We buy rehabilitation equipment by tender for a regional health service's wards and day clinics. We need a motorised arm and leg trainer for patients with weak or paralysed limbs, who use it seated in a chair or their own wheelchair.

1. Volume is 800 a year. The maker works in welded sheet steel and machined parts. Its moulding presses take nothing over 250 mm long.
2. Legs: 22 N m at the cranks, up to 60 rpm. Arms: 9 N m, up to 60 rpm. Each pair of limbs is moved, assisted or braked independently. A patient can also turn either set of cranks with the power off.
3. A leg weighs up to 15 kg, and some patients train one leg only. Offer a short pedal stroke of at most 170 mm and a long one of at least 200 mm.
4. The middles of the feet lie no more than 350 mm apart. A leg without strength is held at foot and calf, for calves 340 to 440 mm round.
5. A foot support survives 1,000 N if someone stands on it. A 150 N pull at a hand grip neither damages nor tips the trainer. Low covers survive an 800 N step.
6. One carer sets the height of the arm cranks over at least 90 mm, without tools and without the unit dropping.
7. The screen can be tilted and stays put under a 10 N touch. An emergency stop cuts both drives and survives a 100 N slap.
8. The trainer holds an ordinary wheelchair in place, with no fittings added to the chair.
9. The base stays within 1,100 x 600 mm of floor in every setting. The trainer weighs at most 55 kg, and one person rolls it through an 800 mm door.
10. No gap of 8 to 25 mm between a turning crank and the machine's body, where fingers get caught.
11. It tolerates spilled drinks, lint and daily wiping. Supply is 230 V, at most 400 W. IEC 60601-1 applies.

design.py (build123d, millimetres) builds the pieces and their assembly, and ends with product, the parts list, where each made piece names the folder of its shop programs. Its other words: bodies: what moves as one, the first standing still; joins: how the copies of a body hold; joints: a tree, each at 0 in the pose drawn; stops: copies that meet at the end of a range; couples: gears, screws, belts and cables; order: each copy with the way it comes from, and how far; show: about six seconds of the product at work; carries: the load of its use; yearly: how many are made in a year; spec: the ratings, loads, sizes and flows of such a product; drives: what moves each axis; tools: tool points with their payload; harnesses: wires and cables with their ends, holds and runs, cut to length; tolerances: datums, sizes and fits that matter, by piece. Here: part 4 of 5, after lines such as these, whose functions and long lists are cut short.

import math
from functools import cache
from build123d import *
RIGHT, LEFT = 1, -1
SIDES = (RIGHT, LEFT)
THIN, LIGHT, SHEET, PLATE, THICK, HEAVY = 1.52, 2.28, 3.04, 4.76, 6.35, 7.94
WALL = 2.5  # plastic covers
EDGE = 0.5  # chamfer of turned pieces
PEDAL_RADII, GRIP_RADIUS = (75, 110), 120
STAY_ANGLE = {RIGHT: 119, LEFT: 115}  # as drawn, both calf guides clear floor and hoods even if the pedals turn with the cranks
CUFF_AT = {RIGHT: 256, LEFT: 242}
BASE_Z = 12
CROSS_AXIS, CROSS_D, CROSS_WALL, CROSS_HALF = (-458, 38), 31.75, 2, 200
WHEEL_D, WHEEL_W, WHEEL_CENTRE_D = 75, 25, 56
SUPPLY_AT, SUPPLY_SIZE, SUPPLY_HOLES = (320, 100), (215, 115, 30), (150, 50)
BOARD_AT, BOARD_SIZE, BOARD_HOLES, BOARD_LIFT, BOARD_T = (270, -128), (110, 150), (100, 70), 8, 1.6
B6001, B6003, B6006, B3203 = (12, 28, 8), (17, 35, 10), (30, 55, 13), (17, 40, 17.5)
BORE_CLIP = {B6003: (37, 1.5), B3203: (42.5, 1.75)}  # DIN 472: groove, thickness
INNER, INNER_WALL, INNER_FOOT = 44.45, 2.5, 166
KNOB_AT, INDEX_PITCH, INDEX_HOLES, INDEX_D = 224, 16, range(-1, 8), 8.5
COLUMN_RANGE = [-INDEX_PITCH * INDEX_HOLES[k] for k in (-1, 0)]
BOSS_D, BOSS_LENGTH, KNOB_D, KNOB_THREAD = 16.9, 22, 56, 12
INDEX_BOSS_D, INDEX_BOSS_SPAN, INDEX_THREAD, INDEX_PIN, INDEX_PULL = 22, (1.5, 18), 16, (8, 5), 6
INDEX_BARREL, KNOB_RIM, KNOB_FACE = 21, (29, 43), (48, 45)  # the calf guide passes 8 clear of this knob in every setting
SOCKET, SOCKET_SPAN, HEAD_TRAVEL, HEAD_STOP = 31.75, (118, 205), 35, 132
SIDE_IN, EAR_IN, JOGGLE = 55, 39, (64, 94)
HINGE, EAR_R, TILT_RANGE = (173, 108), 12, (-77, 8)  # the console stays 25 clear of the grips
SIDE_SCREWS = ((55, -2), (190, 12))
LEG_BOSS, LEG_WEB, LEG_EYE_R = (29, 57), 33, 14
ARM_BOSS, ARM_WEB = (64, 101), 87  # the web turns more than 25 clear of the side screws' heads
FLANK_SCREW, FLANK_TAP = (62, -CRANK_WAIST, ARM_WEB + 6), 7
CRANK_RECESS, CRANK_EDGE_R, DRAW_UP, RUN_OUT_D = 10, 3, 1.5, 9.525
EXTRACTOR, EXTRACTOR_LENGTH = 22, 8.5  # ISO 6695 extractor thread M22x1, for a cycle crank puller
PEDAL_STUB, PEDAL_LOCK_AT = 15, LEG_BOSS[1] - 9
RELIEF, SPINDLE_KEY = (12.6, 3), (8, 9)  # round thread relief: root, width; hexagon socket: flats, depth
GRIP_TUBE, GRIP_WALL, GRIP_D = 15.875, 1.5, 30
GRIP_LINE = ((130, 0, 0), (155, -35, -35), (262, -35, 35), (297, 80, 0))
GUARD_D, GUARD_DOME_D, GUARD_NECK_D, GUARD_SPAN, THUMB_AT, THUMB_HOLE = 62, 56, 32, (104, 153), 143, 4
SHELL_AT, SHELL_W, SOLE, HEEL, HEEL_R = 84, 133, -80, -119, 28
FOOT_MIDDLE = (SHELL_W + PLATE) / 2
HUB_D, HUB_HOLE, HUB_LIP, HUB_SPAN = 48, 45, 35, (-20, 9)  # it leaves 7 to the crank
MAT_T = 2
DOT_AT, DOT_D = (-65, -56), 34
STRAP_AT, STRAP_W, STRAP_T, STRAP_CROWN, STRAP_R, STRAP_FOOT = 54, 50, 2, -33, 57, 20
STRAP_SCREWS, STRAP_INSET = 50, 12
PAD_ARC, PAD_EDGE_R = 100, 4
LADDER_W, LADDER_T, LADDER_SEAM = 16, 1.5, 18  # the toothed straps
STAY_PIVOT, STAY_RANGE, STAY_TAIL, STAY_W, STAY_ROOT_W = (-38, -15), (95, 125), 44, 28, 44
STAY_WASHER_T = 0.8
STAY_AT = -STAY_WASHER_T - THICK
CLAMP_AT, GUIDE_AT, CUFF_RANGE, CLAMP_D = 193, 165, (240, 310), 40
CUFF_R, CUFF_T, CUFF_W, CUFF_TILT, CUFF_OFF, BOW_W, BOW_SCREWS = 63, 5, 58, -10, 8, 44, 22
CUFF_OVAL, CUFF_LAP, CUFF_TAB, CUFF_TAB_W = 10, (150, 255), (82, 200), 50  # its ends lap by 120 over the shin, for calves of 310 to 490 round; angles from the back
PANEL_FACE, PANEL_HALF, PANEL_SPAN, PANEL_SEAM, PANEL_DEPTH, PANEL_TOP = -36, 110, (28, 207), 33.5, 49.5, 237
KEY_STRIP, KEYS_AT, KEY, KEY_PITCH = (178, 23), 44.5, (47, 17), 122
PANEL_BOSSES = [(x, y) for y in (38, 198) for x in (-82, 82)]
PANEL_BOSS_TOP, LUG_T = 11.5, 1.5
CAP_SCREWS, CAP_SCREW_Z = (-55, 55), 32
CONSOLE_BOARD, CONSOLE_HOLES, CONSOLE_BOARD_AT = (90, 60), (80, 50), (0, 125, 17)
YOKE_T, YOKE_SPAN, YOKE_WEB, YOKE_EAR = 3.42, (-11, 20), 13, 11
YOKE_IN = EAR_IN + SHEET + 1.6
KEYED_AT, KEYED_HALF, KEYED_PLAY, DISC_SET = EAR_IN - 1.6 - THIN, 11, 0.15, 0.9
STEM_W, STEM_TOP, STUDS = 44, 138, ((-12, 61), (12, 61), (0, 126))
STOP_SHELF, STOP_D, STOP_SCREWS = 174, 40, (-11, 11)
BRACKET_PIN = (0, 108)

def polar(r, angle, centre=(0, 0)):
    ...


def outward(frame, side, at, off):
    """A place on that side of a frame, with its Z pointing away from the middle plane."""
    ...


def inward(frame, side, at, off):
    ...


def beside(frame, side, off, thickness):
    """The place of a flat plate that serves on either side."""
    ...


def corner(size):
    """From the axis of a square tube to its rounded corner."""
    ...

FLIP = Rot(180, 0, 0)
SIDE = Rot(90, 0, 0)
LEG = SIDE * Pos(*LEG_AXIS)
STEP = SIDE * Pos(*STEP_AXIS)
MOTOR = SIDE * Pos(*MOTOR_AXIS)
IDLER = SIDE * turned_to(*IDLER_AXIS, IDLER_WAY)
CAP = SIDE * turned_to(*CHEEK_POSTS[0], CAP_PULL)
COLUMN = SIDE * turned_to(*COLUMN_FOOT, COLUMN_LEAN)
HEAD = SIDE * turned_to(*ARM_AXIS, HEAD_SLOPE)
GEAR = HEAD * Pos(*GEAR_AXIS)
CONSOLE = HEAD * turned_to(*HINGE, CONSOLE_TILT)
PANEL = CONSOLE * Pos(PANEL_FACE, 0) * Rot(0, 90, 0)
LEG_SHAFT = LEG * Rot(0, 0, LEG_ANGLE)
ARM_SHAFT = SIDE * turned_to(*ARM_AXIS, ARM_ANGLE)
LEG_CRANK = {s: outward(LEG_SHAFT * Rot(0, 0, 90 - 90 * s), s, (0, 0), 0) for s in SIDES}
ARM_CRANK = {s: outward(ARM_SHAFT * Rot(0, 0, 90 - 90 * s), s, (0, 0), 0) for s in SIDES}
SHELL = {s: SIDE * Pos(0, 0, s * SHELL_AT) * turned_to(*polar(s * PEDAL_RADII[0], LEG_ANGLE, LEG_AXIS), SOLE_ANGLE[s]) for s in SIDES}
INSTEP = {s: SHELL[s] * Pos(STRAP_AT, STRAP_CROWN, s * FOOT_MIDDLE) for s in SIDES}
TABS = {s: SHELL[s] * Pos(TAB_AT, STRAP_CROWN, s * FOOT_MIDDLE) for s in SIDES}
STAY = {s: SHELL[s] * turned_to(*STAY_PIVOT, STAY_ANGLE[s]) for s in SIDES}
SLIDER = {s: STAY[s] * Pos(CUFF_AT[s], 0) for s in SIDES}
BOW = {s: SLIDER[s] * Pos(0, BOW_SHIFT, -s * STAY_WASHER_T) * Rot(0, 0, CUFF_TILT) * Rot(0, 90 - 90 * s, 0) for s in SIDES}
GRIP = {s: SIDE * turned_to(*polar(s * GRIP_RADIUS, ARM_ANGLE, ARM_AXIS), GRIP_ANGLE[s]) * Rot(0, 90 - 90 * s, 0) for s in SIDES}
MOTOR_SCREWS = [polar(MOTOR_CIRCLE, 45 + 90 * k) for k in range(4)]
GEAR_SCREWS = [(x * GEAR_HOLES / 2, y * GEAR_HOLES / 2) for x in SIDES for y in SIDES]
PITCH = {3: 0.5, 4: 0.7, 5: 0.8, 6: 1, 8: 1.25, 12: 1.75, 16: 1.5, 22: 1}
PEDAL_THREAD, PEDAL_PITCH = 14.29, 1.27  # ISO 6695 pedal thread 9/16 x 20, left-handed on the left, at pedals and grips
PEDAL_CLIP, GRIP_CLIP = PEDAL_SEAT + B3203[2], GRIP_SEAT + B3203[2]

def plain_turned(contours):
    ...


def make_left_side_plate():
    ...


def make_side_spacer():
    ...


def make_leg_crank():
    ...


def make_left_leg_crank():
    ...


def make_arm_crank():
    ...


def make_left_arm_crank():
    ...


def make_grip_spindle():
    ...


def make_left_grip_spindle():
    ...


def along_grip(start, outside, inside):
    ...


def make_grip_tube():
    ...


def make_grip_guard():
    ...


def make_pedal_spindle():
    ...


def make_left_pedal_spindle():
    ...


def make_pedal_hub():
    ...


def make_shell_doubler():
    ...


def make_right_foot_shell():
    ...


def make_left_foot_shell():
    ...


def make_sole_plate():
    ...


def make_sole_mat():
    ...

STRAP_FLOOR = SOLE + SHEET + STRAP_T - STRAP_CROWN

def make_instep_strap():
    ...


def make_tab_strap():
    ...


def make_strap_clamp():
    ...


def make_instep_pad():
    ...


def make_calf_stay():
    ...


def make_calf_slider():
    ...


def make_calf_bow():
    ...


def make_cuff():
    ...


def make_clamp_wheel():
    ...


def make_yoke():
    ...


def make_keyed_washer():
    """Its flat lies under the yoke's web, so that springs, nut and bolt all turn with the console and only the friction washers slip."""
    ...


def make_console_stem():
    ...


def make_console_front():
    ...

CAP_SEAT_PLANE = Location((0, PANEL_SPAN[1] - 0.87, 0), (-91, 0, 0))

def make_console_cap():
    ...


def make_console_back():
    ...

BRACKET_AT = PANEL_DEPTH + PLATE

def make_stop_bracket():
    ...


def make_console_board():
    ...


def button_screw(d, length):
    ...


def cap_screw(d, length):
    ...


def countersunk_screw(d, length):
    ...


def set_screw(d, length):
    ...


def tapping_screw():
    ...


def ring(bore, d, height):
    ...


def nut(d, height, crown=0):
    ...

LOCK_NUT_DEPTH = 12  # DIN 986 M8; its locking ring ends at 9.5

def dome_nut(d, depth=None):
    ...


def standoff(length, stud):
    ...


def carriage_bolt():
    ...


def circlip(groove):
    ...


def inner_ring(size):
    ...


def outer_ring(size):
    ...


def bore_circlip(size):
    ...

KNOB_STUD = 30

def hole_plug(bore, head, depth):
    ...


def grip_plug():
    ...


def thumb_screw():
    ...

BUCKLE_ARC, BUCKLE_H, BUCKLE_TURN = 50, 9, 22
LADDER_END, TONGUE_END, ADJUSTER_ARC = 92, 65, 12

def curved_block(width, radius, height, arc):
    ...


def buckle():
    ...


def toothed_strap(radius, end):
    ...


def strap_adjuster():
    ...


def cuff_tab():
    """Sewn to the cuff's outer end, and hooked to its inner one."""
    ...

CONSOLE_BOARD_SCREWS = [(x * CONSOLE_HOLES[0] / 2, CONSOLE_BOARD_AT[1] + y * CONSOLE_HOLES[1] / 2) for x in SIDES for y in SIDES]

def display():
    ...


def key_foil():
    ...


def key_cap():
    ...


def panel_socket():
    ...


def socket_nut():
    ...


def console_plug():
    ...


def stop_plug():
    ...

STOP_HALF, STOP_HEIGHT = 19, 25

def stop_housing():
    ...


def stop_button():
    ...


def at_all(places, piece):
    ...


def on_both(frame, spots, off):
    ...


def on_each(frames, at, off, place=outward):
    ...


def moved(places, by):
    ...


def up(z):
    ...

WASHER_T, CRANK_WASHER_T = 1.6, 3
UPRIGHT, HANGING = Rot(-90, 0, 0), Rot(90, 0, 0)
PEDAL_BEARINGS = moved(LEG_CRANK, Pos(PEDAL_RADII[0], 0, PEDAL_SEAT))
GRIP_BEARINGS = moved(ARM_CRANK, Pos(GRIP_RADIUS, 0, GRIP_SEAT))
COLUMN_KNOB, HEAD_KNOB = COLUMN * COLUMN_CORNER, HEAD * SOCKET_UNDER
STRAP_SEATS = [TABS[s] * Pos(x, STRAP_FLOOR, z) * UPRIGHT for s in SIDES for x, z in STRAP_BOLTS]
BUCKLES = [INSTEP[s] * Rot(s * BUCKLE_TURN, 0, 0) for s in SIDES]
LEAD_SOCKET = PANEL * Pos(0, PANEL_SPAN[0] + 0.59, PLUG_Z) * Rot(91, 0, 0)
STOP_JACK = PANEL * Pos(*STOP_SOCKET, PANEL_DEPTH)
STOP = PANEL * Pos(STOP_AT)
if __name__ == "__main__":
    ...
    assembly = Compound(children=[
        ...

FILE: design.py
        HEAD * make_left_side_plate(),  # Left side plate
        *at_all(on_both(HEAD, SIDE_SCREWS, 0), make_side_spacer()),  # Side spacer
        *at_all(on_both(HEAD, SIDE_SCREWS, SIDE_IN + SHEET), button_screw(6, 22)),  # Side screw
        LEG_CRANK[RIGHT] * make_leg_crank(),  # Leg crank
        LEG_CRANK[LEFT] * make_left_leg_crank(),  # Left leg crank
        ARM_CRANK[RIGHT] * make_arm_crank(),  # Arm crank
        ARM_CRANK[LEFT] * make_left_arm_crank(),  # Left arm crank
        *at_all(moved(ARM_CRANK, Pos(FLANK_SCREW) * HANGING), cap_screw(5, 6)),  # Flank screw
        *at_all(moved(LEG_CRANK, up(LEG_BOSS[1] - CRANK_RECESS)) + moved(ARM_CRANK, up(ARM_BOSS[1] - CRANK_RECESS)), ring(8.4, 18, CRANK_WASHER_T)),  # Crank washer
        *at_all(moved(LEG_CRANK, up(LEG_BOSS[1] - CRANK_RECESS + CRANK_WASHER_T)) + moved(ARM_CRANK, up(ARM_BOSS[1] - CRANK_RECESS + CRANK_WASHER_T)), button_screw(8, 16)),  # Crank screw
        *at_all(moved(LEG_CRANK, up(LEG_BOSS[1])) + moved(ARM_CRANK, up(ARM_BOSS[1])), hole_plug(EXTRACTOR, 24, 4.5)),  # Crank cap
        ARM_CRANK[RIGHT] * Pos(GRIP_RADIUS, 0) * make_grip_spindle(),  # Grip spindle
        ARM_CRANK[LEFT] * Pos(GRIP_RADIUS, 0) * make_left_grip_spindle(),  # Left grip spindle
        *at_all(GRIP_BEARINGS, outer_ring(B3203)),  # Grip bearing outer
        *at_all(GRIP_BEARINGS, inner_ring(B3203)),  # Grip bearing inner
        *at_all(moved(GRIP_BEARINGS, up(B3203[2])), circlip(16.2)),  # Grip circlip
        *at_all(moved(GRIP_BEARINGS, FLIP), bore_circlip(B3203)),  # Guard circlip
        *at_all(GRIP.values(), make_grip_tube()),  # Grip tube
        *at_all(GRIP.values(), along_grip(GUARD_SPAN[1], GRIP_D, GRIP_TUBE)),  # Grip hose
        *at_all(moved(GRIP, Pos(0, GRIP_LINE[-1][1], GRIP_LINE[-1][0]) * UPRIGHT), grip_plug()),  # Grip plug
        *at_all([GRIP[s] * Rot(0, 0, 90 - 90 * s) for s in SIDES], make_grip_guard()),  # Grip guard
        *at_all([GRIP[s] * Pos(s * (GRIP_TUBE / 2 + 11), 0, THUMB_AT) * Rot(0, 90 * s, 0) for s in SIDES], thumb_screw()),  # Thumb screw
        LEG_CRANK[RIGHT] * Pos(PEDAL_RADII[0], 0) * make_pedal_spindle(),  # Pedal spindle
        LEG_CRANK[LEFT] * Pos(PEDAL_RADII[0], 0) * make_left_pedal_spindle(),  # Left pedal spindle
        *at_all(moved(LEG_CRANK, Pos(PEDAL_RADII[0], PEDAL_THREAD / 2 + 6, PEDAL_LOCK_AT) * UPRIGHT), set_screw(5, 6)),  # Pedal lock screw
        *at_all(PEDAL_BEARINGS, outer_ring(B3203)),  # Pedal bearing outer
        *at_all(PEDAL_BEARINGS, inner_ring(B3203)),  # Pedal bearing inner
        *at_all(moved(LEG_CRANK, Pos(PEDAL_RADII[0], 0, PEDAL_CLIP)), circlip(16.2)),  # Pedal circlip
        *at_all(moved(PEDAL_BEARINGS, FLIP), bore_circlip(B3203)),  # Hub circlip
        *at_all(on_each(SHELL, (0, 0), 0), make_pedal_hub()),  # Pedal hub
        *at_all(on_each(SHELL, (0, 0), HUB_SPAN[1]), hole_plug(HUB_LIP, HUB_HOLE, 3.5)),  # Hub cap
        *at_all([beside(SHELL[s], s, SHEET, PLATE) for s in SIDES], make_shell_doubler()),  # Shell doubler
        SHELL[RIGHT] * make_right_foot_shell(),  # Right foot shell
        SHELL[LEFT] * make_left_foot_shell(),  # Left foot shell
        *at_all([SHELL[s] * Pos(0, SOLE + SHEET + MAT_T * (s == RIGHT), s * FOOT_MIDDLE) * Rot(90 * s, 0, 0) for s in SIDES], make_sole_mat()),  # Sole mat
        *at_all([SHELL[s] * Pos(0, SOLE - HEAVY * (s == LEFT), s * FOOT_MIDDLE) * Rot(90 * s, 0, 0) for s in SIDES], make_sole_plate()),  # Sole plate
        *at_all(on_each(SHELL, DOT_AT, SHELL_W), ring(0, DOT_D, 2)),  # Heel dot
        *at_all(INSTEP.values(), make_instep_strap()),  # Instep strap
        *at_all([TABS[s] * Rot(0, 90 - 90 * s * z, 0) for s in SIDES for z in SIDES], make_tab_strap()),  # Tab strap
        *at_all(INSTEP.values(), make_instep_pad()),  # Instep pad
        *at_all(BUCKLES, buckle()),  # Buckle
        *at_all([INSTEP[s] * Rot(s * (BUCKLE_TURN - BUCKLE_ARC / 2 - 5), 0, 0) for s in SIDES], curved_block(14, STRAP_R + STRAP_T + 2, 5, 10)),  # Buckle release
        *at_all([INSTEP[s] * Rot(0, 90 - 90 * s, 0) for s in SIDES], toothed_strap(STRAP_R + STRAP_T, LADDER_END)),  # Buckle tab
        *at_all([INSTEP[s] * Rot(0, 90 + 90 * s, 0) * Rot(PAD_ARC / 2, 0, 0) for s in SIDES], strap_adjuster()),  # Strap adjuster
        *at_all([INSTEP[s] * Rot(0, 90 + 90 * s, 0) for s in SIDES], toothed_strap(STRAP_R - LADDER_T, TONGUE_END)),  # Adjuster tongue
        *at_all([TABS[s] * Pos(0, STRAP_FLOOR, z * (STRAP_R - STRAP_INSET)) * UPRIGHT for s in SIDES for z in SIDES], make_strap_clamp()),  # Strap clamp
        *at_all(moved(STRAP_SEATS, up(THIN)), button_screw(5, 20)),  # Strap screw
        *at_all(moved(STRAP_SEATS, up(-STRAP_T - SHEET - HEAVY) * FLIP), dome_nut(5)),  # Strap nut
        *at_all([beside(STAY[s], s, STAY_AT, THICK) for s in SIDES], make_calf_stay()),  # Calf stay
        *at_all(on_each(STAY, (0, 0), SHEET + PLATE), button_screw(8, 25)),  # Stay bolt
        *at_all([outward(STAY[s], s, (0, 0), z - STAY_WASHER_T) for s in SIDES for z in (0, STAY_AT)], ring(8.4, 24, STAY_WASHER_T)),  # Stay washer
        *at_all(on_each(STAY, (0, 0), STAY_AT - STAY_WASHER_T, inward), nut(8, 6.8, 2.4)),  # Stay nut
        *at_all(on_each(STAY, (-STAY_TAIL, 0), STAY_AT, inward), button_screw(6, 12)),  # Stay stop screw
        *at_all(on_each(STAY, (GUIDE_AT, 0), STAY_AT, inward), button_screw(6, 10)),  # Guide screw
        *at_all([beside(SLIDER[s], s, -STAY_WASHER_T, PLATE) for s in SIDES], make_calf_slider()),  # Calf slider
        *at_all(on_each(STAY, (CLAMP_AT, 0), PLATE - STAY_WASHER_T), carriage_bolt()),  # Clamp bolt
        *at_all(on_each(STAY, (CLAMP_AT, 0), STAY_AT, inward), make_clamp_wheel()),  # Clamp wheel
        *at_all(BOW.values(), make_calf_bow()),  # Calf bow
        *at_all([BOW[s] * Pos(x * BOW_SCREWS / 2, 0, -PLATE) * FLIP for s in SIDES for x in SIDES], countersunk_screw(5, 10)),  # Bow screw
        *at_all(BOW.values(), make_cuff()),  # Cuff
        *at_all(BOW.values(), cuff_tab()),  # Cuff tab
        CONSOLE * make_yoke(),  # Yoke
        *at_all([outward(CONSOLE, s, (0, 0), z) for z in (EAR_IN + SHEET, EAR_IN - WASHER_T) for s in SIDES], ring(8.4, 20, WASHER_T)),  # Friction washer
        *at_all([beside(CONSOLE, s, KEYED_AT, THIN) for s in SIDES], make_keyed_washer()),  # Keyed washer
        *at_all(on_both(CONSOLE, [(0, 0)], YOKE_IN + YOKE_T), ring(8.4, 16, WASHER_T)),  # Hinge washer
        *at_all([outward(CONSOLE, s, (0, 0), KEYED_AT - k * DISC_SET) for s in SIDES for k in (1, 2)], ring(8.2, 18, DISC_SET)),  # Disc spring
        *at_all(on_both(CONSOLE, [(0, 0)], YOKE_IN + YOKE_T + WASHER_T), button_screw(8, 25)),  # Hinge bolt
        *at_all(moved(on_both(CONSOLE, [(0, 0)], KEYED_AT - 2 * DISC_SET), FLIP), dome_nut(8, LOCK_NUT_DEPTH)),  # Hinge nut
        PANEL * up(PANEL_DEPTH) * make_console_stem(),  # Console stem
        PANEL * make_console_front(),  # Console front

        PANEL * CAP_SEAT_PLANE * make_console_cap(),  # Console cap
        *at_all([PANEL * CAP_SEAT_PLANE * Pos(x, -CAP_SCREW_Z, -WALL) * FLIP for x in CAP_SCREWS], tapping_screw()),  # Console cap screw
        PANEL * make_console_back(),  # Console back
        *at_all([PANEL * Pos(*at, PANEL_BOSS_TOP) for at in PANEL_BOSSES], plain_turned(([(4, -6), (4, 0)], [(3, -6), (3, 0)]))),  # Console insert
        *at_all([PANEL * Pos(*at, PANEL_BOSS_TOP + LUG_T) for at in PANEL_BOSSES], standoff(35, 6)),  # Console standoff
        *at_all([PANEL * Pos(*at, PANEL_DEPTH) for at in PANEL_BOSSES], button_screw(3, 6)),  # Console screw
        *at_all([PANEL * Pos(*at, PANEL_DEPTH - THIN) for at in STUDS[:2]], ring(0, 6, 12)),  # Stem stud
        PANEL * Pos(*STUDS[2], PANEL_DEPTH - THIN) * ring(0, 6, 15),  # Bracket stud
        PANEL * Pos(*BRACKET_PIN, BRACKET_AT + LIGHT - 6) * ring(2.4, 4, 6),  # Bracket pin
        *at_all([PANEL * Pos(*at, BRACKET_AT + LIGHT * (at == STUDS[2])) for at in STUDS], dome_nut(6)),  # Stem nut
        PANEL * display(),  # Display
        PANEL * key_foil(),  # Key foil
        PANEL * Pos(KEY_PITCH / 2, KEYS_AT) * key_cap(),  # Stop key
        PANEL * Pos(-KEY_PITCH / 2, KEYS_AT) * key_cap(),  # Start key
        PANEL * Pos(CONSOLE_BOARD_AT) * make_console_board(),  # Console board
        *at_all([PANEL * Pos(*at, CONSOLE_BOARD_AT[2] + BOARD_T) for at in CONSOLE_BOARD_SCREWS], button_screw(3, 6)),  # Console board screw
        LEAD_SOCKET * panel_socket(),  # Console socket
        LEAD_SOCKET * console_plug(),  # Console plug
        STOP_JACK * panel_socket(),  # Stop socket
        *at_all([LEAD_SOCKET * up(-WALL) * FLIP, STOP_JACK * up(-THIN) * FLIP], socket_nut()),  # Socket nut
        STOP_JACK * stop_plug(),  # Stop plug
        PANEL * make_stop_bracket(),  # Stop bracket
        STOP * stop_housing(),  # Stop housing
        STOP * Pos(-STOP_HALF, STOP_HEIGHT) * Rot(0, -90, 0) * stop_button(),  # Stop button
        *at_all([STOP * Pos(x, -LIGHT) * HANGING for x in STOP_SCREWS], button_screw(4, 10)),  # Stop housing screw
    ])


# ---------------------------------------------------------------- pieces
STEEL, S355, C45, FREE_STEEL = "mild steel S235", "structural steel S355", "steel C45", "free-cutting steel 11SMnPb30"
ALU, CRANK_ALU = "aluminium 6061-T6", "aluminium 7075-T6"
BLUE, CREAM, ZINC, BLACK = "#5b7896 paint", "#dedbcf plastic", "zinc steel", "black paint"
MADE = {
    (STEEL, BLUE): "Spine side, Cheek block, Spine tube, Baffle, End plate, Spine roof, Hood ledge, Jack lug, Rear pan, Extension tube, Foot lug, Cross tube, Axle plug, Ring plate, Sleeve, Saddle, Index boss, "
                   "Arm tray, Tray web, Tray boss, Motor cheek, Tube cheek, Bearing tube, Pedal hub, Sole plate, Console back",
    (S355, BLUE): "Head beam, Right side plate, Left side plate, Right foot shell, Left foot shell, Shell doubler, Yoke, Console stem",
    (STEEL, ZINC): "Right cheek, Left cheek, Idler bracket, Idler stud, Nut bar, Nut plate, Loom mast, Strut seat, Knob boss, Strap clamp, Stop bracket, Motor plate, Keyed washer",
    (S355, ZINC): "Inner column, Head gusset, Head plate, Head socket, Grip tube, Calf stay, Calf slider",
    ("aluminium 5052-H32", BLACK): "Calf bow",
    (C45, ZINC): "Arm shaft, Step axle, Grip spindle, Left grip spindle",
    ("alloy steel 42CrMo4", ZINC): "Leg shaft, Pedal spindle, Left pedal spindle",  # from quenched and tempered bar
    (FREE_STEEL, ZINC): "Cheek post, Motor pulley, Idler roller, Ring spacer, Side spacer, Step spacer, Arm spacer",
    (ALU, "aluminium"): "Bearing housing, Step pulley, Clamp wheel",
    (CRANK_ALU, "aluminium"): "Leg crank, Left leg crank",
    ("cast iron", "blackened steel"): "Crank pulley",
    (ALU, BLACK): "Arm crank, Left arm crank, Grip guard, Retractor post",
    ("ABS V0", CREAM): "Rear hood, Right leg cover, Left leg cover, Nose cap, Arm cover, Console front, Console cap",
    ("ABS", "#a9adb0 plastic"): "Rim band",
    ("rubber", "#2c3440 rubber"): "Sole mat",
    ("fabric", "black fabric"): "Instep strap, Tab strap, Cuff",
    ("foam", "#2b2b2d rubber"): "Instep pad",
    ("FR4", "green plastic"): "Drive board, Console board",
}
STANDARD = {  # screws are class 10.9; those in the drives, cranks, feet, wheels and stops come with a locking patch
    "ISO7380 M3x6": "Board screw, Sensor screw, Console screw, Console board screw",
    "ISO7380 M3x14": "Arm sensor screw",
    "ISO7380 M4x8": "Supply screw, Resistor screw, Mast screw, Cover screw, Keeper screw",
    "ISO7380 M4x10": "Gearmotor screw, Stop housing screw",
    "ISO7380 M4x12": "Hood screw",
    "ISO7380 M4x30": "Nose cap screw, Bar keeper screw, Jack screw",
    "ISO7380 M5x20": "Strap screw",
    "ISO7380 M6x10": "Wheel screw, Guide screw",
    "ISO7380 M6x12": "Motor screw, Stay stop screw, Slide stop screw",
    "ISO7380 M6x16": "Motor plate screw",
    "ISO7380 M6x22": "Side screw",
    "ISO7380 M6x30": "Extension screw",
    "ISO7380 M8x16": "Crank screw, Neck screw",
    "ISO7380 M8x20": "Ring screw",
    "ISO7380 M8x25": "Stay bolt, Hinge bolt",
    "ISO7380 M8x60": "Retractor screw",
    "ISO10642 M5x10": "Bow screw",
    "ISO10642 M5x12": "Cheek screw, Housing screw",
    "ISO10642 M6x16": "Block screw",
    "ISO4032 M4": "Earth nut",
    "ISO4032 M6": "Slide stop nut, Motor plate nut",
    "ISO4032 M8": "Ring nut",
    "STUD M4x16": "Earth stud",
    "ISO4026 M5x8": "Pulley set screw",
    "TAPPING 2.9x9.5": "Console cap screw",
    "ISO7040 M8": "Foot nut, Stay nut",
    "ISO7040 M6": "Tensioner nut",
    "CLINCH M4": "Clinch nut",
    "ISO7089 M4": "Supply washer",
    "ISO7089 M6": "Motor washer, Tensioner washer",
    "ISO7089 M8": "Hinge washer",
    "ISO2338 8x50": "Strut pin",
    "INSERT M3x6": "Console insert",
    "STUD M6x12": "Stem stud",
    "STUD M6x15": "Bracket stud",
    "STUD M6x20": "Tensioner stud",
    "MAGNET 6x3": "Index magnet",
    "BEARING 6003": "Arm bearing outer, Arm bearing inner",
    "BEARING 6001": "Step bearing outer, Step bearing inner, Idler bearing outer, Idler bearing inner",
}


def thread(d, start, end, male=False, pitch=None):
    return {"male": male, "d": d, "pitch": pitch or PITCH[d], "from": list(start), "to": list(end)}


def axial(d, start, end, male=False, spots=((0, 0),), pitch=None):
    return [thread(d, (*at, start), (*at, end), male, pitch) for at in spots]


def unit(name, material, finish, grams, threads=None, **more):
    return {"bought": name, "material": material, "finish": finish, "grams": grams, **({"threads": threads} if threads else {}), **more}


WHEEL = "solid wheel 75 x 25, bore 12, plain bearing, rubber, 50 kg"
BELT_REEL = "wheelchair belt retractor with hook"
MAINS = "IEC appliance inlet with two-pole switch and fuse T4A, C14, 10 A, snap-in, 1.5 mm, linked inside"
LEG_MOTOR = "permanent-magnet DC motor 80 mm, 24 V 240 W, 1.3 N m at 1500 rpm, 500-line encoder"
ARM_MOTOR = "DC gear motor 52 mm, 24 V 90 W, bevel gearbox 8:1, 3.2 N m at 200 rpm, 500-line encoder"
KEYPAD = "self-adhesive key foil with two keys"
STOP_UNIT = "emergency stop button in housing, 27 mm head, 2 NC, 24 V 2 A, with lead"
RATCHET = "sew-on ratchet buckle with its toothed tab"
ADJUSTER = "sew-on lever strap adjuster with its toothed tongue"
PEDAL_BEARING = "double-row angular contact ball bearing 3203-2RS, 17 x 40 x 17.5"
LEG_BEARING = "deep groove ball bearing 6006-2RS, 30 x 55 x 13"
FOOT_UNIT = "levelling foot 25 with rubber sole, M8x19"
GAS_SPRING = "gas spring 8/18 with eye and M8 stud, stroke 200, length 460, 80 N"
PULL_KNOB = "pull-pin clamp knob 56, short, M16x1.5, with a spring-loaded 8 mm index pin"
PIECES = {name: {"folder": name.lower().replace(" ", "_"), "material": material, "finish": finish} for (material, finish), names in MADE.items() for name in names.split(", ")}
PIECES |= {name: {"bought": size, **({"finish": ZINC} if size.startswith("ISO") else {})} for size, names in STANDARD.items() for name in names.split(", ")}
PIECES |= {name: {"bought": f"DIN1587 M{d}", "finish": "blackened steel"} for name, d in (("Strap nut", 5), ("Stem nut", 6))}
PIECES |= {"Flank screw": {"bought": "ISO4762 M5x6", "finish": "blackened steel"}}
PIECES |= {name: unit("washer 8.4 x 18 x 1.6, hardened", "steel", ZINC, 2.5) for name in ("Ring washer", "Neck washer")}
PIECES |= {name: unit(f"external circlip DIN 471 {d}x1", "spring steel", "blackened steel", 0.6, flexible=True) for name, d in (("Idler circlip", 12), ("Pedal circlip", 17), ("Grip circlip", 17), ("Arm circlip", 17))}
PIECES |= {name: unit(f"bore circlip DIN 472 {size[1]} x {BORE_CLIP[size][1]}", "spring steel", "blackened steel", grams, flexible=True)
           for name, size, grams in (("Hub circlip", B3203, 5), ("Guard circlip", B3203, 5), ("Tube circlip", B6003, 3.5))}
PIECES |= {f"{name} bearing {part}": unit(PEDAL_BEARING, "bearing steel 100Cr6", "steel", grams) for name in ("Pedal", "Grip") for part, grams in (("outer", 64), ("inner", 32))}
PIECES |= {
    "Wheel centre": unit(WHEEL, "PA6", "#9a9c9e plastic", 45),
    "Tyre": unit(WHEEL, "rubber", "#333538 rubber", 55),
    "Wheel washer": unit("large washer ISO 7093 M6", "steel", ZINC, 2.8),
    "Levelling foot": unit(FOOT_UNIT, "steel", ZINC, 23, axial(8, 11, 30, True)),
    "Foot sole": unit(FOOT_UNIT, "rubber", "black rubber", 2),
    "Rear foot": unit("rubber foot 30 x 12 with stud M8x13", "steel", "black rubber", 20, axial(8, BASE_Z, BASE_Z + 13, True)),
    "Retractor": unit(BELT_REEL, "steel", "chrome", 980),
    "Retractor hook": unit(BELT_REEL, "steel", "blackened steel", 30),
    "Retractor release": unit(BELT_REEL, "PA6", "red plastic", 1),
    "Retractor washer": unit("large washer ISO 7093 M8", "steel", ZINC, 6.2),
    "Post washer": unit("large washer 8.4 x 35 x 3", "steel", ZINC, 21),
    "Crank washer": unit("thick washer 8.4 x 18 x 3, hardened", "steel", ZINC, 4.7),
    "Earth lock washer": unit("toothed lock washer DIN 6797 A M4", "spring steel", ZINC, 0.2),
    "Nose cap spacer": unit("round spacer 8 x 4.3 x 15", "aluminium", "aluminium", 1.4),
    "Sensor spacer": unit("round spacer 6 x 3.2 x 8", "aluminium", "aluminium", 0.4),
    "Leg bearing outer": unit(LEG_BEARING, "bearing steel 100Cr6", "steel", 80),
    "Leg bearing inner": unit(LEG_BEARING, "bearing steel 100Cr6", "steel", 36),
    "Pedal lock screw": unit("set screw M5x6 with brass tip", "steel", "blackened steel", 0.7, axial(5, 0, -6, True)),
    "Hub cap": unit("hole plug 35, domed", "LDPE", "black plastic", 3, flexible=True),
    "Stay washer": unit("large nylon washer 8.4 x 24 x 0.8", "PA6", "white plastic", 0.4),
    "Cuff tab": unit("sew-on hook tape 50", "fabric", "black fabric", 3),
    "Hinge nut": unit("self-locking dome nut DIN 986 M8", "steel", "blackened steel", 9, axial(8, 0, LOCK_NUT_DEPTH)),
    "Bracket pin": unit("spring pin ISO 8752 4x6", "spring steel", "blackened steel", 0.4),
    "Grommet": unit("rubber grommet, hole 20, bore 15, panel 3", "rubber", "black rubber", 2),
    "Head grommet": unit("rubber grommet, hole 20, bore 15, panel 3", "rubber", "black rubber", 2),
    "Tie mount": unit("self-adhesive cable tie mount 13 x 13", "ABS", "white plastic", 0.4),
    "Mains inlet": unit(MAINS, "PA6", "black plastic", 27),
    "Mains rocker": unit(MAINS, "PC", "red plastic", 1.5),
    "Power supply": unit("enclosed medical power supply 24 V 350 W, 14.6 A, 215 x 115 x 30", "aluminium", "aluminium", 760,
                         axial(4, 0, 5, spots=[(x * SUPPLY_HOLES[0] / 2, y * SUPPLY_HOLES[1] / 2) for x in SIDES for y in SIDES])),
    "Brake resistor": unit("braking resistor 3.9 ohm 150 W on a heat sink with two fans 24 V 1.2 W, with a 100 C thermostat and leads", "aluminium", "aluminium", 440),
    "Board standoff": unit("hexagon standoff M3x8, male-female", "brass", "brass", 1.6, axial(3, 0, -5, True) + axial(3, BOARD_LIFT, BOARD_LIFT - 6)),
    "Console standoff": unit("hexagon standoff M3x35, male-female", "brass", "brass", 7.5, axial(3, 0, -6, True) + axial(3, 35, 29)),
    "Leg key": unit("parallel key DIN 6885 B 8x7, cut to 12", "steel C45", "steel", 5),
    "Arm key": unit("parallel key DIN 6885 A 5x5x14", "steel C45", "steel", 2.5),
    "Leg shim": unit("shim ring DIN 988 45 x 55 x 0.3", "steel", "steel", 1.8),
    "Step shim": unit("shim ring 12 x 17 x 1.5", "steel", "steel", 1.3),
    "Index sensor": unit("flange-mount Hall sensor 5 V, 3-pin socket", "PBT-GF30", "black plastic", 4),
    "Crank belt": unit("ribbed belt 6 PJ 991, endless", "rubber", "black rubber", 50, flexible=True),
    "Motor belt": unit("ribbed belt 4 PJ 686, endless", "rubber", "black rubber", 24, flexible=True),
    "Arm belt": unit("timing belt round-tooth 5 mm, 15 wide, endless, 295 long, 59 teeth", "rubber", "black rubber", 15, flexible=True),
    "Leg motor": unit(LEG_MOTOR, "steel", BLACK, 3450, axial(6, 0, -11, spots=MOTOR_SCREWS)),
    "Leg motor shaft": unit(LEG_MOTOR, "steel", "steel", 150),
    "Arm gearmotor": unit(ARM_MOTOR, "steel", "dark grey paint", 1500, axial(4, 0, 9, spots=GEAR_SCREWS)),
    "Gearmotor shaft": unit(ARM_MOTOR, "steel", "steel", 35),
    "Arm pulley": unit("timing pulley HTD 5M, 45 teeth, 15 mm belt, bore 17, keyway", "aluminium", "aluminium", 165),
    "Gearmotor pulley": unit("timing pulley HTD 5M, 15 teeth, 15 mm belt, D bore 10", "steel", "steel", 42),
    "Knob barrel": unit(PULL_KNOB, "steel", ZINC, 25, axial(INDEX_THREAD, 0, INDEX_BARREL, True)),
    "Column knob": unit(PULL_KNOB, "steel", "#2a2b2d plastic", 75),
    "Head knob": unit("mushroom knob 50, M12x30 ball-ended stud", "steel", "black plastic", 80, axial(KNOB_THREAD, KNOB_THREAD / 2, KNOB_STUD, True)),
    "Crank cap": unit("push-in cycle crank cap for M22x1", "LDPE", "black plastic", 1, flexible=True),
    "Glide strip": unit("self-adhesive nylon glide strip 85 x 12 x 0.7", "PA6", "black plastic", 0.7),
    "Glide pad": unit("self-adhesive nylon glide strip 10 x 16 x 0.7", "PA6", "black plastic", 0.1),
    "Gas spring": unit(GAS_SPRING, "steel", BLACK, 135, axial(8, 0, 8, True)),
    "Gas spring rod": unit(GAS_SPRING, "steel", "chrome", 105),
    "Grip hose": unit("foam rubber grip hose 16 x 30", "foam", "#232426 rubber", 45),
    "Grip plug": unit("ribbed tube plug 16, rounded head 30", "LDPE", "black plastic", 2.1, flexible=True),
    "Thumb screw": unit("thumb screw M5x12 with cone point, plastic head", "steel", "black plastic", 6, axial(5, 0, -10.5, True)),
    "Heel dot": unit("self-adhesive hook-and-loop dot 34", "fabric", "black fabric", 0.6),
    "Buckle": unit(RATCHET, "PA6", "#8f9193 plastic", 14),
    "Buckle release": unit(RATCHET, "PA6", "red plastic", 1),
    "Buckle tab": unit(RATCHET, "PA6", "black plastic", 3.5, flexible=True),
    "Strap adjuster": unit(ADJUSTER, "PA6", "black plastic", 3),
    "Adjuster tongue": unit(ADJUSTER, "PA6", "black plastic", 2.7, flexible=True),
    "Clamp bolt": unit("carriage bolt ISO 8678 M6x20", "steel", ZINC, 7, axial(6, -3, -20, True)),
    "Friction washer": unit("fibre friction washer 8.4 x 20 x 1.6", "phenolic laminate", "dark grey plastic", 0.6),
    "Disc spring": unit("disc spring 18 x 8.2 x 0.7, free height 1.25", "spring steel", "blackened steel", 1.1),  # two in series on each side, set to 670 N
    "Display": unit("8.4 inch colour touch display module, 5 V 4 W, serial", "glass", "#1b2330 plastic", 420,
                    axial(3, CONSOLE_BOARD_AT[2], CONSOLE_BOARD_AT[2] - 6, spots=CONSOLE_BOARD_SCREWS)),
    "Key foil": unit(KEYPAD, "PET", "#c9c6c4 plastic", 3),
    "Stop key": unit(KEYPAD, "PET", "#c0281e plastic", 0.8),
    "Start key": unit(KEYPAD, "PET", "#1f9a86 plastic", 0.8),
    "Console socket": unit("circular panel socket 12 mm, 8-pole, with leads", "brass", "black plastic", 6, axial(12, 0, -8, True, pitch=1)),
    "Stop socket": unit("circular panel socket 12 mm, 4-pole, with leads", "brass", "black plastic", 6, axial(12, 0, -8, True, pitch=1)),
    "Socket nut": unit("panel nut M12x1", "brass", "brass", 2, axial(12, 0, 2.5, pitch=1)),
    "Console plug": unit("circular plug, 8-pole", "PVC", "#4a4a48 plastic", 8),
    "Stop plug": unit("circular angled plug, 4-pole", "PVC", "#c4c6c8 plastic", 8),
    "Stop housing": unit(STOP_UNIT, "PA6", "black plastic", 55, [thread(4, (x, 0, 0), (x, 9, 0)) for x in STOP_SCREWS]),
    "Stop button": unit(STOP_UNIT, "PA6", "#e8322c plastic", 8),
}
for cranks, spindles, tip, face, eyes in ((("Leg crank", "Left leg crank"), ("Pedal spindle", "Left pedal spindle"), LEG_BOSS[1] - PEDAL_STUB, LEG_BOSS[1], PEDAL_RADII),
                                          (("Arm crank", "Left arm crank"), ("Grip spindle", "Left grip spindle"), ARM_WEB, ARM_BOSS[1], [GRIP_RADIUS])):
    for nut_piece, screw_piece in zip(cranks, spindles):
        PIECES[nut_piece]["threads"] = axial(PEDAL_THREAD, face, tip, spots=[(x, 0) for x in eyes], pitch=PEDAL_PITCH) + axial(EXTRACTOR, face, face - EXTRACTOR_LENGTH)
        PIECES[screw_piece]["threads"] = axial(PEDAL_THREAD, tip + EDGE, face - RELIEF[1], True, pitch=PEDAL_PITCH)


# ---------------------------------------------------------------- bodies, joins and joints
def copies(names, first=1, last=None):
    return [f"{name}-{k}" for name in names.split(", ") for k in range(first, (last or first) + 1)]


def of_side(names, side, each=1):
    """The right side has the first copies of a piece, the left the rest."""
    first = 1 if side == RIGHT else each + 1
    return copies(names, first, first + each - 1)


def one(name, side):
    return of_side(name, side)[0]


def handed(name, side):
    return f"{HAND[side].title()} {name}-1"


def by_thread(name, side):
    """The copy with that side's hand of thread."""
    return f"{name}-1" if side == RIGHT else handed(name.lower(), side)


def point(frame, *at):
    return [round(v, 3) for v in (frame * Pos(*(at or (0, 0)))).position]


def toward(frame, *way):
    return [round(v, 6) for v in (frame * Pos(*(way or (0, 0, 1)))).position - frame.position]


HAND = {RIGHT: "right", LEFT: "left"}
OUT = {s: [0, -s, 0] for s in SIDES}
ACROSS, ABOVE, BELOW = OUT[RIGHT], [0, 0, 1], [0, 0, -1]
UP_COLUMN, ALONG_HEAD, OVER_HEAD, BEHIND_PANEL = toward(COLUMN, 0, 1), toward(HEAD, 1, 0), toward(HEAD, 0, 1), toward(PANEL)

BODIES = {
    "frame": copies("Rear pan"),
    "leg crank": copies("Leg shaft, Leg key, Crank pulley, Index magnet, Leg crank, Left leg crank, Pedal spindle, Left pedal spindle")
    + copies("Leg bearing inner, Pedal bearing inner, Crank washer, Crank screw, Crank cap, Pedal lock screw, Pedal circlip", 1, 2),
    "step pulley": copies("Step pulley") + copies("Step bearing outer", 1, 2),
    "idler": copies("Idler roller") + copies("Idler bearing outer", 1, 2),
    "leg rotor": copies("Leg motor shaft, Motor pulley, Pulley set screw"),
    "column knob": copies("Knob barrel"),
    "column pin": copies("Column knob"),
    "column": copies("Inner column, Head plate, Head socket, Head grommet, Knob boss, Strut seat, Gas spring, Glide pad") + copies("Glide strip", 9, 11)
    + copies("Head gusset", 1, 2) + copies("Slide stop nut, Slide stop screw", 2),
    "head knob": copies("Head knob"),
    "head": copies("Head beam, Arm tray, Motor cheek, Tube cheek, Bearing tube, Arm gearmotor, Arm belt, Arm cover, Right side plate, Left side plate")
    + copies("Arm bearing outer, Tube circlip", 1, 2) + copies("Gearmotor screw, Tray web, Tray boss, Side spacer, Side screw", 1, 4) + copies("Index sensor", 2) + copies("Sensor spacer, Arm sensor screw", 1, 2) + copies("Tie mount", 11, 13),
    "arm crank": copies("Arm shaft, Arm spacer, Arm key, Arm pulley, Arm circlip, Arm crank, Left arm crank, Grip spindle, Left grip spindle") + copies("Index magnet", 2)
    + copies("Arm bearing inner, Grip bearing inner, Grip circlip, Flank screw", 1, 2) + copies("Crank washer, Crank screw, Crank cap", 3, 4),
    "arm rotor": copies("Gearmotor shaft, Gearmotor pulley"),
    "console": copies("Yoke, Console stem, Console front, Console cap, Console back, Bracket stud, Bracket pin, Display, Key foil, Stop key, Start key, Console board, Console socket, "
                      "Console plug, Stop socket, Stop plug, Stop bracket, Stop housing, Stop button")
    + copies("Keyed washer, Hinge washer, Hinge bolt, Hinge nut, Console cap screw, Stem stud, Stop housing screw, Socket nut", 1, 2) + copies("Stem nut", 1, 3)
    + copies("Friction washer, Disc spring, Console insert, Console standoff, Console screw, Console board screw", 1, 4),
}


def joint(name, kind, on, frame, axis=ACROSS, **more):
    return {"name": name, "type": kind, "on": on, "moves": name, "at": point(frame), "axis": axis, **more}


JOINTS = [
    joint("leg crank", "hinge", "frame", LEG),  # both cranks lie open and turn freely without power; the drives limit their torque
    joint("step pulley", "hinge", "frame", STEP),
    joint("idler", "hinge", "frame", IDLER),
    joint("leg rotor", "hinge", "frame", MOTOR),
    joint("column knob", "screw", "frame", COLUMN_KNOB, toward(COLUMN_KNOB), pitch=PITCH[INDEX_THREAD], range=[0, 360]),  # frees the clamp; the pin stays in
    joint("column pin", "slide", "column knob", COLUMN_KNOB * up(corner(INNER) + INDEX_BARREL / 2), toward(COLUMN_KNOB), range=[0, INDEX_PULL], holds_by=["Column knob-1", "Knob barrel-1"]),
    joint("column", "slide", "frame", COLUMN * Pos(0, KNOB_AT), UP_COLUMN, range=COLUMN_RANGE, after={"column knob": 360, "column pin": INDEX_PULL}, holds_by=["Column knob-1", "Inner column-1"]),
    joint("head knob", "screw", "column", HEAD_KNOB, toward(HEAD_KNOB), pitch=PITCH[KNOB_THREAD], range=[0, 360]),
    joint("head", "slide", "column", HEAD_KNOB, ALONG_HEAD, range=[0, HEAD_TRAVEL], after={"head knob": 360}, holds_by=["Head knob-1", "Head beam-1"]),
    joint("arm crank", "hinge", "head", HEAD),
    joint("arm rotor", "hinge", "head", GEAR),
    joint("console", "hinge", "head", CONSOLE, range=list(TILT_RANGE), holds_by=["Friction washer-1", "Right side plate-1"]),
]
STOPS = [
    *[{"joint": "column", "at": at, "between": ["Inner column-1", "Slide stop screw-1"]} for at in COLUMN_RANGE],
    *[{"joint": "head", "at": at, "between": ["Head beam-1", "Slide stop screw-2"]} for at in (0, HEAD_TRAVEL)],
    *[{"joint": "console", "at": at, "between": ["Yoke-1", "Right side plate-1"]} for at in TILT_RANGE],
]


def joined(how, *pairs):
    return [[*[name if name[-1].isdigit() else f"{name}-1" for name in pair.split(" + ")], how] for pair in pairs]


# Welds are MAG; threads beside a seam are chased afterwards.
# The crank screws draw the cranks up their tapers, which is a press fit; the grip spindles go in with thread locker.
JOINS = [
    *joined("weld", "Extension tube + Cross tube", "Sleeve + Saddle", "Saddle + Index boss", "Inner column + Head plate", "Head plate + Head socket", "Head plate + Knob boss", "Strut seat + Inner column",
            "Idler bracket + Idler stud", "Yoke + Console stem", "Slide stop nut + Sleeve", "Slide stop nut-2 + Head socket",
            *[f"{cheek} cheek + {other}" for cheek in ("Motor", "Tube") for other in ("Head beam", "Bearing tube", "Arm tray")]),
    *[[boss, "Arm tray-1", "weld"] for boss in copies("Tray boss", 1, 4)],
    *[[copy, "Spine side-2", "weld"] for copy in copies("Motor plate nut", 1, 3) + copies("Jack lug")],
    *[[web, other, "weld"] for s, cheek in zip(SIDES, copies("Tube cheek, Motor cheek")) for web in of_side("Tray web", s, 2) for other in (cheek, "Arm tray-1")],
    *joined("press", "Crank pulley + Leg shaft", "Earth stud + Rear pan", "Bracket pin + Console stem", "Bracket stud + Console back", "Console plug + Console socket", "Stop plug + Stop socket"),
    *joined("glue", "Gearmotor pulley + Gearmotor shaft", "Rim band + Left leg cover", "Index magnet + Crank pulley", "Index magnet-2 + Arm pulley", "Key foil + Console front"),
    *joined("snap", "Mains inlet + End plate"),
    *[[copy, "Sleeve-1", "glue"] for copy in copies("Glide strip", 1, 8)], *[[copy, "Head socket-1", "glue"] for copy in copies("Glide strip", 9, 11) + copies("Glide pad")],
    *[[stud, "Left cheek-1", "press"] for stud in copies("Tensioner stud", 1, 2)],
    *[[copy, "Rear pan-1", "press"] for copy in copies("Clinch nut", 1, 10)], ["Clinch nut-11", "Loom mast-1", "press"], ["Clinch nut-12", "Motor plate-1", "press"],
    *[[insert, "Console front-1", "press"] for insert in copies("Console insert", 1, 4)],
    *[[mount, on, "glue"] for on, first, last in (("Spine side-2", 1, 2), ("Left cheek-1", 3, 7), ("Power supply-1", 8, 10), ("Arm gearmotor-1", 11, 12), ("Right side plate-1", 13, 13)) for mount in copies("Tie mount", first, last)],
]
for s in SIDES:
    hand = HAND[s]
    BODIES |= {
        f"{hand} wheel": of_side("Wheel centre, Tyre", s),
        f"{hand} pedal": [handed("foot shell", s)] + of_side("Shell doubler, Pedal hub, Pedal bearing outer, Hub circlip, Hub cap, Sole plate, Sole mat, Heel dot, Stay bolt, Stay nut", s)
        + of_side("Instep strap, Instep pad, Buckle, Buckle release, Buckle tab, Strap adjuster, Adjuster tongue", s) + of_side("Tab strap, Strap clamp, Stay washer", s, 2) + of_side("Strap screw, Strap nut", s, 4),
        f"{hand} stay": of_side("Calf stay, Clamp bolt, Clamp wheel, Stay stop screw, Guide screw", s),
        f"{hand} cuff": of_side("Calf slider, Calf bow, Cuff, Cuff tab", s) + of_side("Bow screw", s, 2),
        f"{hand} grip": of_side("Grip guard, Grip bearing outer, Guard circlip, Grip tube, Grip hose, Grip plug, Thumb screw", s),
    }
    swing, reach = [a - STAY_ANGLE[s] for a in STAY_RANGE], [x - CUFF_AT[s] for x in CUFF_RANGE]
    JOINTS += [
        joint(f"{hand} wheel", "hinge", "frame", outward(SIDE, s, CROSS_AXIS, CROSS_HALF + WHEEL_W / 2)),
        joint(f"{hand} pedal", "hinge", "leg crank", SHELL[s], slack=True),  # it hangs on its spindle like a swing
        joint(f"{hand} stay", "hinge", f"{hand} pedal", STAY[s], range=swing, holds_by=[of_side("Stay washer", s, 2)[0], one("Calf stay", s)]),
        joint(f"{hand} cuff", "slide", f"{hand} stay", STAY[s] * Pos(CLAMP_AT, 0), toward(STAY[s], 1, 0), range=reach, holds_by=of_side("Clamp bolt, Calf slider", s)),
        joint(f"{hand} grip", "hinge", "arm crank", GRIP[s] * up(ARM_BOSS[1]), holds_by="hand"),
    ]
    tail, guide = of_side("Stay stop screw, Guide screw", s)
    STOPS += [{"joint": f"{hand} stay", "at": at, "between": [tail, handed("foot shell", s)]} for at in swing]
    STOPS += [{"joint": f"{hand} cuff", "at": at, "between": [one("Calf slider", s), pin]} for at, pin in zip(reach, (one("Clamp bolt", s), guide))]
    JOINS += [
        *[[one("Spine side", s), other, "weld"] for other in copies("Cheek block", 1, 2) + copies("Spine tube, Baffle, End plate, Spine roof, Rear pan") + of_side("Hood ledge", s)],
        *[[one("Head gusset", s), other, "weld"] for other in copies("Inner column, Head plate")],
        *[[copy, handed("cheek", s), "weld"] for copy in of_side("Ring nut", s, 4)],
        *[[one("Shell doubler", s), other, "weld"] for other in (handed("foot shell", s), one("Pedal hub", s))],
        [one("Axle plug", s), "Cross tube-1", "weld"], [one("Pedal hub", s), handed("foot shell", s), "weld"], [one("Foot lug", s), "Cross tube-1", "weld"],
        [*of_side("Leg bearing outer, Bearing housing", s), "glue"], [one("Leg bearing inner", s), "Leg shaft-1", "press"], [by_thread("Grip spindle", s), by_thread("Arm crank", s), "glue"],
        [one("Step bearing outer", s), "Step pulley-1", "press"], [one("Step bearing inner", s), "Step axle-1", "press"],
        [one("Idler bearing outer", s), "Idler roller-1", "press"], [one("Idler bearing inner", s), "Idler stud-1", "press"],
        [one("Arm bearing outer", s), "Bearing tube-1", "press"], [one("Arm bearing inner", s), "Arm shaft-1", "press"],
        *[[*of_side(pair, s), "press"] for pair in ("Pedal bearing outer, Pedal hub", "Grip bearing outer, Grip guard", "Hub cap, Pedal hub")],
        *[[one(f"{name} bearing inner", s), by_thread(f"{name} spindle", s), "press"] for name in ("Pedal", "Grip")],
        *[[by_thread(f"{limb} crank", s), f"{limb} shaft-1", "press"] for limb in ("Leg", "Arm")],
        [one("Crank cap", s), by_thread("Leg crank", s), "press"], [f"Crank cap-{3 + (s == LEFT)}", by_thread("Arm crank", s), "press"],
        [*of_side("Grip plug, Grip tube", s), "press"], [*of_side("Grip hose, Grip tube", s), "glue"], [one("Stem stud", s), "Console back-1", "press"],
        [one("Sole mat", s), handed("foot shell", s), "glue"], [one("Heel dot", s), handed("foot shell", s), "glue"], [*of_side("Cuff, Calf bow", s), "glue"],
        [*of_side("Instep strap, Instep pad", s), "glue"], *[[*of_side(pair, s), "sew"] for pair in ("Buckle, Instep strap", "Strap adjuster, Instep strap", "Cuff tab, Cuff")],
        *[[*pair, "sew"] for pair in zip(of_side("Buckle tab, Adjuster tongue", s), of_side("Tab strap", s, 2))],
    ]


# ---------------------------------------------------------------- order of assembly
def put(what, way=None, travel=60, **more):
    names = [what] if isinstance(what, str) and (what[0] == "@" or what[-1].isdigit()) else copies(what) if isinstance(what, str) else what
    return {"put": names, **({"from": way, "travel": travel} if way else {}), **more}


def group(name, *steps):
    return {"group": name, "steps": list(steps)}


def in_turn(names, side, way, each=1, travel=60):
    return [put(of_side(name, side, each), way, travel) for name in names.split(", ")]


def both_sides(names, each=1, travel=60):
    return [step for s in SIDES for step in in_turn(names, s, OUT[s], each, travel)]


def bearing(name, k, way, travel=60):
    return put(copies(f"{name} bearing outer, {name} bearing inner", k), way, travel)


def against(way):
    return [-v for v in way]


def pedal_steps(s):
    hand, over, side = HAND[s], toward(SHELL[s], 0, 1), OUT[s]
    washers = of_side("Stay washer", s, 2)
    return [
        group(f"{hand} strap", put(one("Instep pad", s)), put(of_side("Strap adjuster, Adjuster tongue", s), OUT[-s]), put(one("Instep strap", s), toward(SHELL[s], 1, 0), 90),
              put(of_side("Buckle, Buckle release, Buckle tab", s), over), put(of_side("Tab strap", s, 2), toward(SHELL[s], 1, 0))),
        group(f"{hand} guide", put(one("Calf slider", s)), put(one("Calf bow", s), toward(BOW[s], s, 0)), put(of_side("Bow screw", s, 2), OUT[-s]), put(one("Cuff", s), in_place="wound"),
              put(one("Cuff tab", s), toward(BOW[s], 0, *polar(1, sum(CUFF_TAB) / 2))), *in_turn("Calf stay, Stay stop screw, Guide screw", s, OUT[-s]), put(one("Clamp bolt", s), side, 160), put(one("Clamp wheel", s), OUT[-s])),
        group(f"{hand} shell", put(handed("foot shell", s)), put(one("Shell doubler", s), side), put(one("Pedal hub", s), OUT[-s]), bearing("Pedal", 1 + (s == LEFT), OUT[-s]),
              put(one("Hub circlip", s), OUT[-s]), put(by_thread("Pedal spindle", s), OUT[-s]), *in_turn("Pedal circlip, Stay bolt", s, side),
              put(washers[0], OUT[-s]), put(f"@{hand} guide", OUT[-s]), put(washers[1], OUT[-s]), put(one("Stay nut", s), OUT[-s]),
              put(one("Sole mat", s), over, 120), put(one("Heel dot", s), side), put(f"@{hand} strap", over, 120), put(of_side("Strap clamp", s, 2), toward(SHELL[s], 1, 0.1), 130),
              *[put(screw, path=[toward(SHELL[s], 0, 20), toward(SHELL[s], 130, 0)]) for screw in of_side("Strap screw", s, 4)[::-1]],
              put(one("Sole plate", s), against(over)), put(of_side("Strap nut", s, 4), against(over))),
        put(f"@{hand} shell", side, 180),  # a hexagon key through the open hub screws its spindle into either of the crank's two eyes
        put(one("Pedal lock screw", s), toward(LEG_CRANK[s], 0, 1), 20), put(one("Hub cap", s), path=[[0, -12 * s, 0], toward(SHELL[s], 0, 90)]),
    ]


def grip_steps(s):
    hand = HAND[s]
    return [
        put(by_thread("Arm crank", s), OUT[s]), *[put(copies(name, 3 + (s == LEFT)), OUT[s], 30) for name in ("Crank washer", "Crank screw", "Crank cap")],
        put(one("Flank screw", s), toward(ARM_CRANK[s], 0, -1), 20),
        group(f"{hand} spindle", put(by_thread("Grip spindle", s)), bearing("Grip", 1 + (s == LEFT), OUT[s]), put(one("Grip circlip", s), OUT[s])),
        group(f"{hand} hub", put(one("Grip guard", s)), put(f"@{hand} spindle", OUT[-s]), put(one("Guard circlip", s), OUT[-s])),
        group(f"{hand} handle", put(one("Grip tube", s)), put(one("Grip hose", s), along=one("Grip tube", s)), put(one("Grip plug", s), toward(GRIP[s], 0, 1))),
        put(f"@{hand} hub", OUT[s]), put(f"@{hand} handle", OUT[s]), put(one("Thumb screw", s), toward(GRIP[s], s, 0)),
    ]


ORDER = [
    group("pan", put("Rear pan"), *[put(copies("Clinch nut", k, k + 1) + copies("Clinch nut", k + 4, k + 5), [-x, 0, 0]) for k, x in ((1, 1), (3, -1))],
          put(copies("Clinch nut", 9, 10), BELOW), put("Earth stud", BELOW)),
    group("base", put("Spine side-2"), put(copies("Motor plate nut", 1, 3), ACROSS), put("Jack lug", OUT[LEFT]), put(copies("Cheek block", 1, 2), ACROSS),
          *in_turn("Spine tube, Baffle, End plate, Spine roof, Spine side", RIGHT, ACROSS), *both_sides("Hood ledge"), put("@pan", BELOW)),
    group("front foot", put("Cross tube"), *both_sides("Axle plug"), put("Extension tube", [1, 0, 0]), put(copies("Foot lug", 1, 2), BELOW), *[put(of_side("Levelling foot, Foot sole", s), BELOW) for s in SIDES],
          *[put(of_side("Wheel centre, Tyre", s), OUT[s]) for s in SIDES], *both_sides("Wheel washer, Wheel screw"), put(copies("Retractor post", 1, 2), ABOVE), put(copies("Post washer", 1, 2), ABOVE),
          *[put(of_side("Retractor, Retractor hook, Retractor release", s), ABOVE) for s in SIDES], put(copies("Retractor washer", 1, 2), ABOVE), put(copies("Retractor screw", 1, 2), ABOVE, 110),
          put("Nut bar", [1, 0, 0], 300)),  # by sight, with its holes under the tube's
    group("crank shaft", put("Leg shaft"), put("Leg key", toward(LEG_SHAFT, 1, 0)), put("Crank pulley", OUT[LEFT], 80), put("Index magnet", OUT[LEFT]), bearing("Leg", 1, ACROSS), bearing("Leg", 2, OUT[LEFT])),
    # Countershaft and arm shaft: the first bearing goes on by its inner ring and in by its outer; a flat-faced sleeve presses the second by both rings, with the shaft backed up.
    group("axle", put("Step axle"), bearing("Step", 2, ACROSS), put("Step spacer", ACROSS)),
    group("countershaft", put("Step pulley"), put("@axle", OUT[LEFT]), bearing("Step", 1, ACROSS), put("Step shim", ACROSS)),
    group("arm shaft", put("Arm shaft"), bearing("Arm", 1, OUT[LEFT], 140), put("Arm spacer", OUT[LEFT], 130)),
    group("roller", put("Idler roller"), bearing("Idler", 1, ACROSS), bearing("Idler", 2, ACROSS)),
    group("tensioner", put("Idler bracket"), put("Idler stud", ACROSS), put("@roller", ACROSS), put("Idler circlip", ACROSS)),
    group("right bearing", put("Right cheek"), *in_turn("Ring nut", RIGHT, OUT[LEFT], 4), put("Bearing housing", OUT[LEFT]), put(of_side("Housing screw", RIGHT, 4), ACROSS), put("Leg shim", OUT[LEFT])),
    group("leg drive", put("Left cheek"), *in_turn("Ring nut", LEFT, ACROSS, 4), put("Bearing housing-2", ACROSS), put(of_side("Housing screw", LEFT, 4), OUT[LEFT]), put("Leg shim-2", ACROSS),
          put(copies("Tensioner stud", 1, 2), OUT[LEFT]), put(copies("Cheek post", 1, 2), ACROSS), put("@countershaft", ACROSS), put(of_side("Cheek screw", LEFT, 3), OUT[LEFT]), put(copies("Tie mount", 3, 7), ACROSS),
          put("Index sensor", ACROSS), put(copies("Sensor screw", 1, 2), ACROSS), put("@tensioner", ACROSS), put(copies("Tensioner washer", 1, 2), ACROSS), put(copies("Tensioner nut", 1, 2), ACROSS),
          put("@crank shaft", ACROSS, 90)),
    group("motor", put("Motor plate"), put("Clinch nut-12", [-1, 0, 0]), put("Leg motor, Leg motor shaft", OUT[LEFT]), put(copies("Motor washer", 1, 4), ACROSS), put(copies("Motor screw", 1, 4), ACROSS),
          put("Motor pulley", ACROSS), put("Pulley set screw", [1, 0, 0])),
    put("@base"), put(copies("Rear foot", 1, 2), BELOW), put(copies("Foot nut", 1, 2), ABOVE), put("@front foot", [-1, 0, 0], 320),
    put("Bar keeper screw", ABOVE), put(copies("Extension screw", 1, 2), ABOVE),
    put(["Grommet-1", "Grommet-4"], ACROSS), put(copies("Grommet", 2, 3), OUT[LEFT]), put("@motor", OUT[LEFT], 80),
    put(copies("Motor washer", 5, 7), OUT[LEFT]), put(copies("Motor plate screw", 1, 3), OUT[LEFT]),

    put(copies("Tie mount", 1, 2), path=[[0, -15, 0], [0, 0, 120]]), put("@leg drive", ABOVE, 130), *in_turn("Block screw", LEFT, OUT[LEFT], 4),
    put("Earth lock washer", ABOVE), put("Earth nut-1", ABOVE), put("Earth nut-2", ABOVE),
    put("Power supply", ABOVE), put(copies("Supply washer", 1, 4), BELOW), put(copies("Supply screw", 1, 4), BELOW), put(copies("Tie mount", 8, 10), ABOVE), put("Mains inlet, Mains rocker", [1, 0, 0]),
    put("Brake resistor", ABOVE), put(copies("Resistor screw", 1, 2), ABOVE), put(copies("Board standoff", 1, 6), ABOVE), put("Drive board", ABOVE, 90), put(copies("Board screw", 1, 6), ABOVE),
    put("Motor belt", in_place="wound"), put("Crank belt", in_place="wound"),  # endless, and looped over their pulleys from the open side
    put("@right bearing", ACROSS), *in_turn("Cheek screw", RIGHT, ACROSS, 3), *in_turn("Block screw", RIGHT, ACROSS, 4),
    put("Jack screw", [1, 0, 0]),  # it tensions the motor belt, and the motor plate's screws are then drawn tight
    group("left cover", put("Left leg cover"), put("Rim band", ACROSS)),
    put("@left cover", OUT[LEFT], 80), put("Right leg cover", ACROSS), *both_sides("Cover screw", 2), *both_sides("Ring spacer", 4),
    group("mast", put("Loom mast"), put("Clinch nut-11", toward(COLUMN, -1, 0))),
    group("sleeve", put("Sleeve"), put("Slide stop nut", OUT[LEFT]), put("Saddle", toward(COLUMN_KNOB)), put("Index boss", toward(COLUMN_KNOB)), put(copies("Nut plate", 1, 2), against(UP_COLUMN), 90), *both_sides("Keeper screw"),
          put("@mast", against(UP_COLUMN), 320), put("Mast screw", toward(COLUMN, 1, 0)), put(copies("Glide strip", 1, 8), UP_COLUMN, 100)),
    group("inner column", put("Inner column"), put("Strut seat", UP_COLUMN), put("Head plate", OVER_HEAD), put("Head socket", OVER_HEAD), put("Knob boss", toward(HEAD_KNOB)), *both_sides("Head gusset"),
          put("Slide stop nut-2", against(OVER_HEAD)), put("Head grommet", OVER_HEAD), put(copies("Glide strip", 9, 11) + copies("Glide pad"), against(ALONG_HEAD), 100),
          put("Gas spring, Gas spring rod", against(UP_COLUMN), 330)),
    group("column", put("@sleeve"), put("@inner column", UP_COLUMN, 260), put("Slide stop screw", OUT[LEFT]), put("Strut pin", ACROSS), put("Knob barrel, Column knob", toward(COLUMN_KNOB))),
    put("Ring plate-2", OUT[LEFT]), *in_turn("Ring washer, Ring screw", LEFT, OUT[LEFT], 4), put("@column", ACROSS), *in_turn("Neck washer, Neck screw", LEFT, OUT[LEFT], 2),
    put("Ring plate", ACROSS), *in_turn("Ring washer, Ring screw", RIGHT, ACROSS, 4), *in_turn("Neck washer, Neck screw", RIGHT, ACROSS, 2),
    *[put(name, toward(CAP, 1, 0)) for name in ("Nose cap spacer", "Nose cap", "Nose cap screw")],  # over the two looms' plugs, which are joined in the open
    group("arm drive", put("Head beam"), put("Motor cheek", OUT[LEFT]), put("Tube cheek", ACROSS), put("Bearing tube", ACROSS, 70), put("Arm tray", against(OVER_HEAD), 80),
          put(copies("Tray web", 1, 4), OVER_HEAD), *both_sides("Tray boss", 2),
          put("Tube circlip", ACROSS), put("Tube circlip-2", OUT[LEFT]), put("@arm shaft", ACROSS, 140), bearing("Arm", 2, OUT[LEFT], 90),
          put(copies("Sensor spacer", 1, 2), ACROSS), put("Index sensor-2", ACROSS), put(copies("Arm sensor screw", 1, 2), ACROSS),
          put("Arm gearmotor, Gearmotor shaft", path=[toward(HEAD, 0, 0, 2.3), toward(HEAD, 0, 80)]), put(copies("Gearmotor screw", 1, 4), OUT[LEFT]), put("Gearmotor pulley", OUT[LEFT]),
          put("Arm key", path=[toward(ARM_SHAFT, 8, 0), [0, 80, 0]]), group("arm pulley", put("Arm pulley"), put("Index magnet-2", ACROSS)),
          put("@arm pulley", OUT[LEFT], 80), put("Arm circlip", OUT[LEFT]), put("Arm belt", in_place="wound"), put("Tie mount-11", ALONG_HEAD), put("Tie mount-12", OVER_HEAD)),
    put("@arm drive", path=[toward(HEAD, -66, 0), toward(HEAD, 0, 80)]), put("Slide stop screw-2", against(OVER_HEAD)), put("Head knob", toward(HEAD_KNOB)),
    put("Arm cover", OVER_HEAD, 130), *both_sides("Side spacer", 2), group("right plate", put("Right side plate"), put("Tie mount-13", OUT[LEFT])),
    put("@right plate", ACROSS), put("Left side plate", OUT[LEFT]), *both_sides("Side screw", 2),
    group("console arm", put("Yoke"), put("Console stem", toward(PANEL, 0, 1)), put("Bracket pin", BEHIND_PANEL)),
    *both_sides("Friction washer"), put("@console arm", toward(PANEL, 0, 1)),
    *[step for s in SIDES for step in (*in_turn("Hinge washer, Hinge bolt", s, OUT[s]),
                                       *[put(copy, path=[[0, 22 * s, 0], toward(CONSOLE, 80, 0)])
                                         for copy in (f"Friction washer-{3 + (s == LEFT)}", one("Keyed washer", s), *of_side("Disc spring", s, 2), one("Hinge nut", s))])],
    group("back", put("Console back"), put(copies("Stem stud", 1, 2) + copies("Bracket stud"), against(BEHIND_PANEL)), put("Stop socket", BEHIND_PANEL), put("Socket nut-2", against(BEHIND_PANEL))),
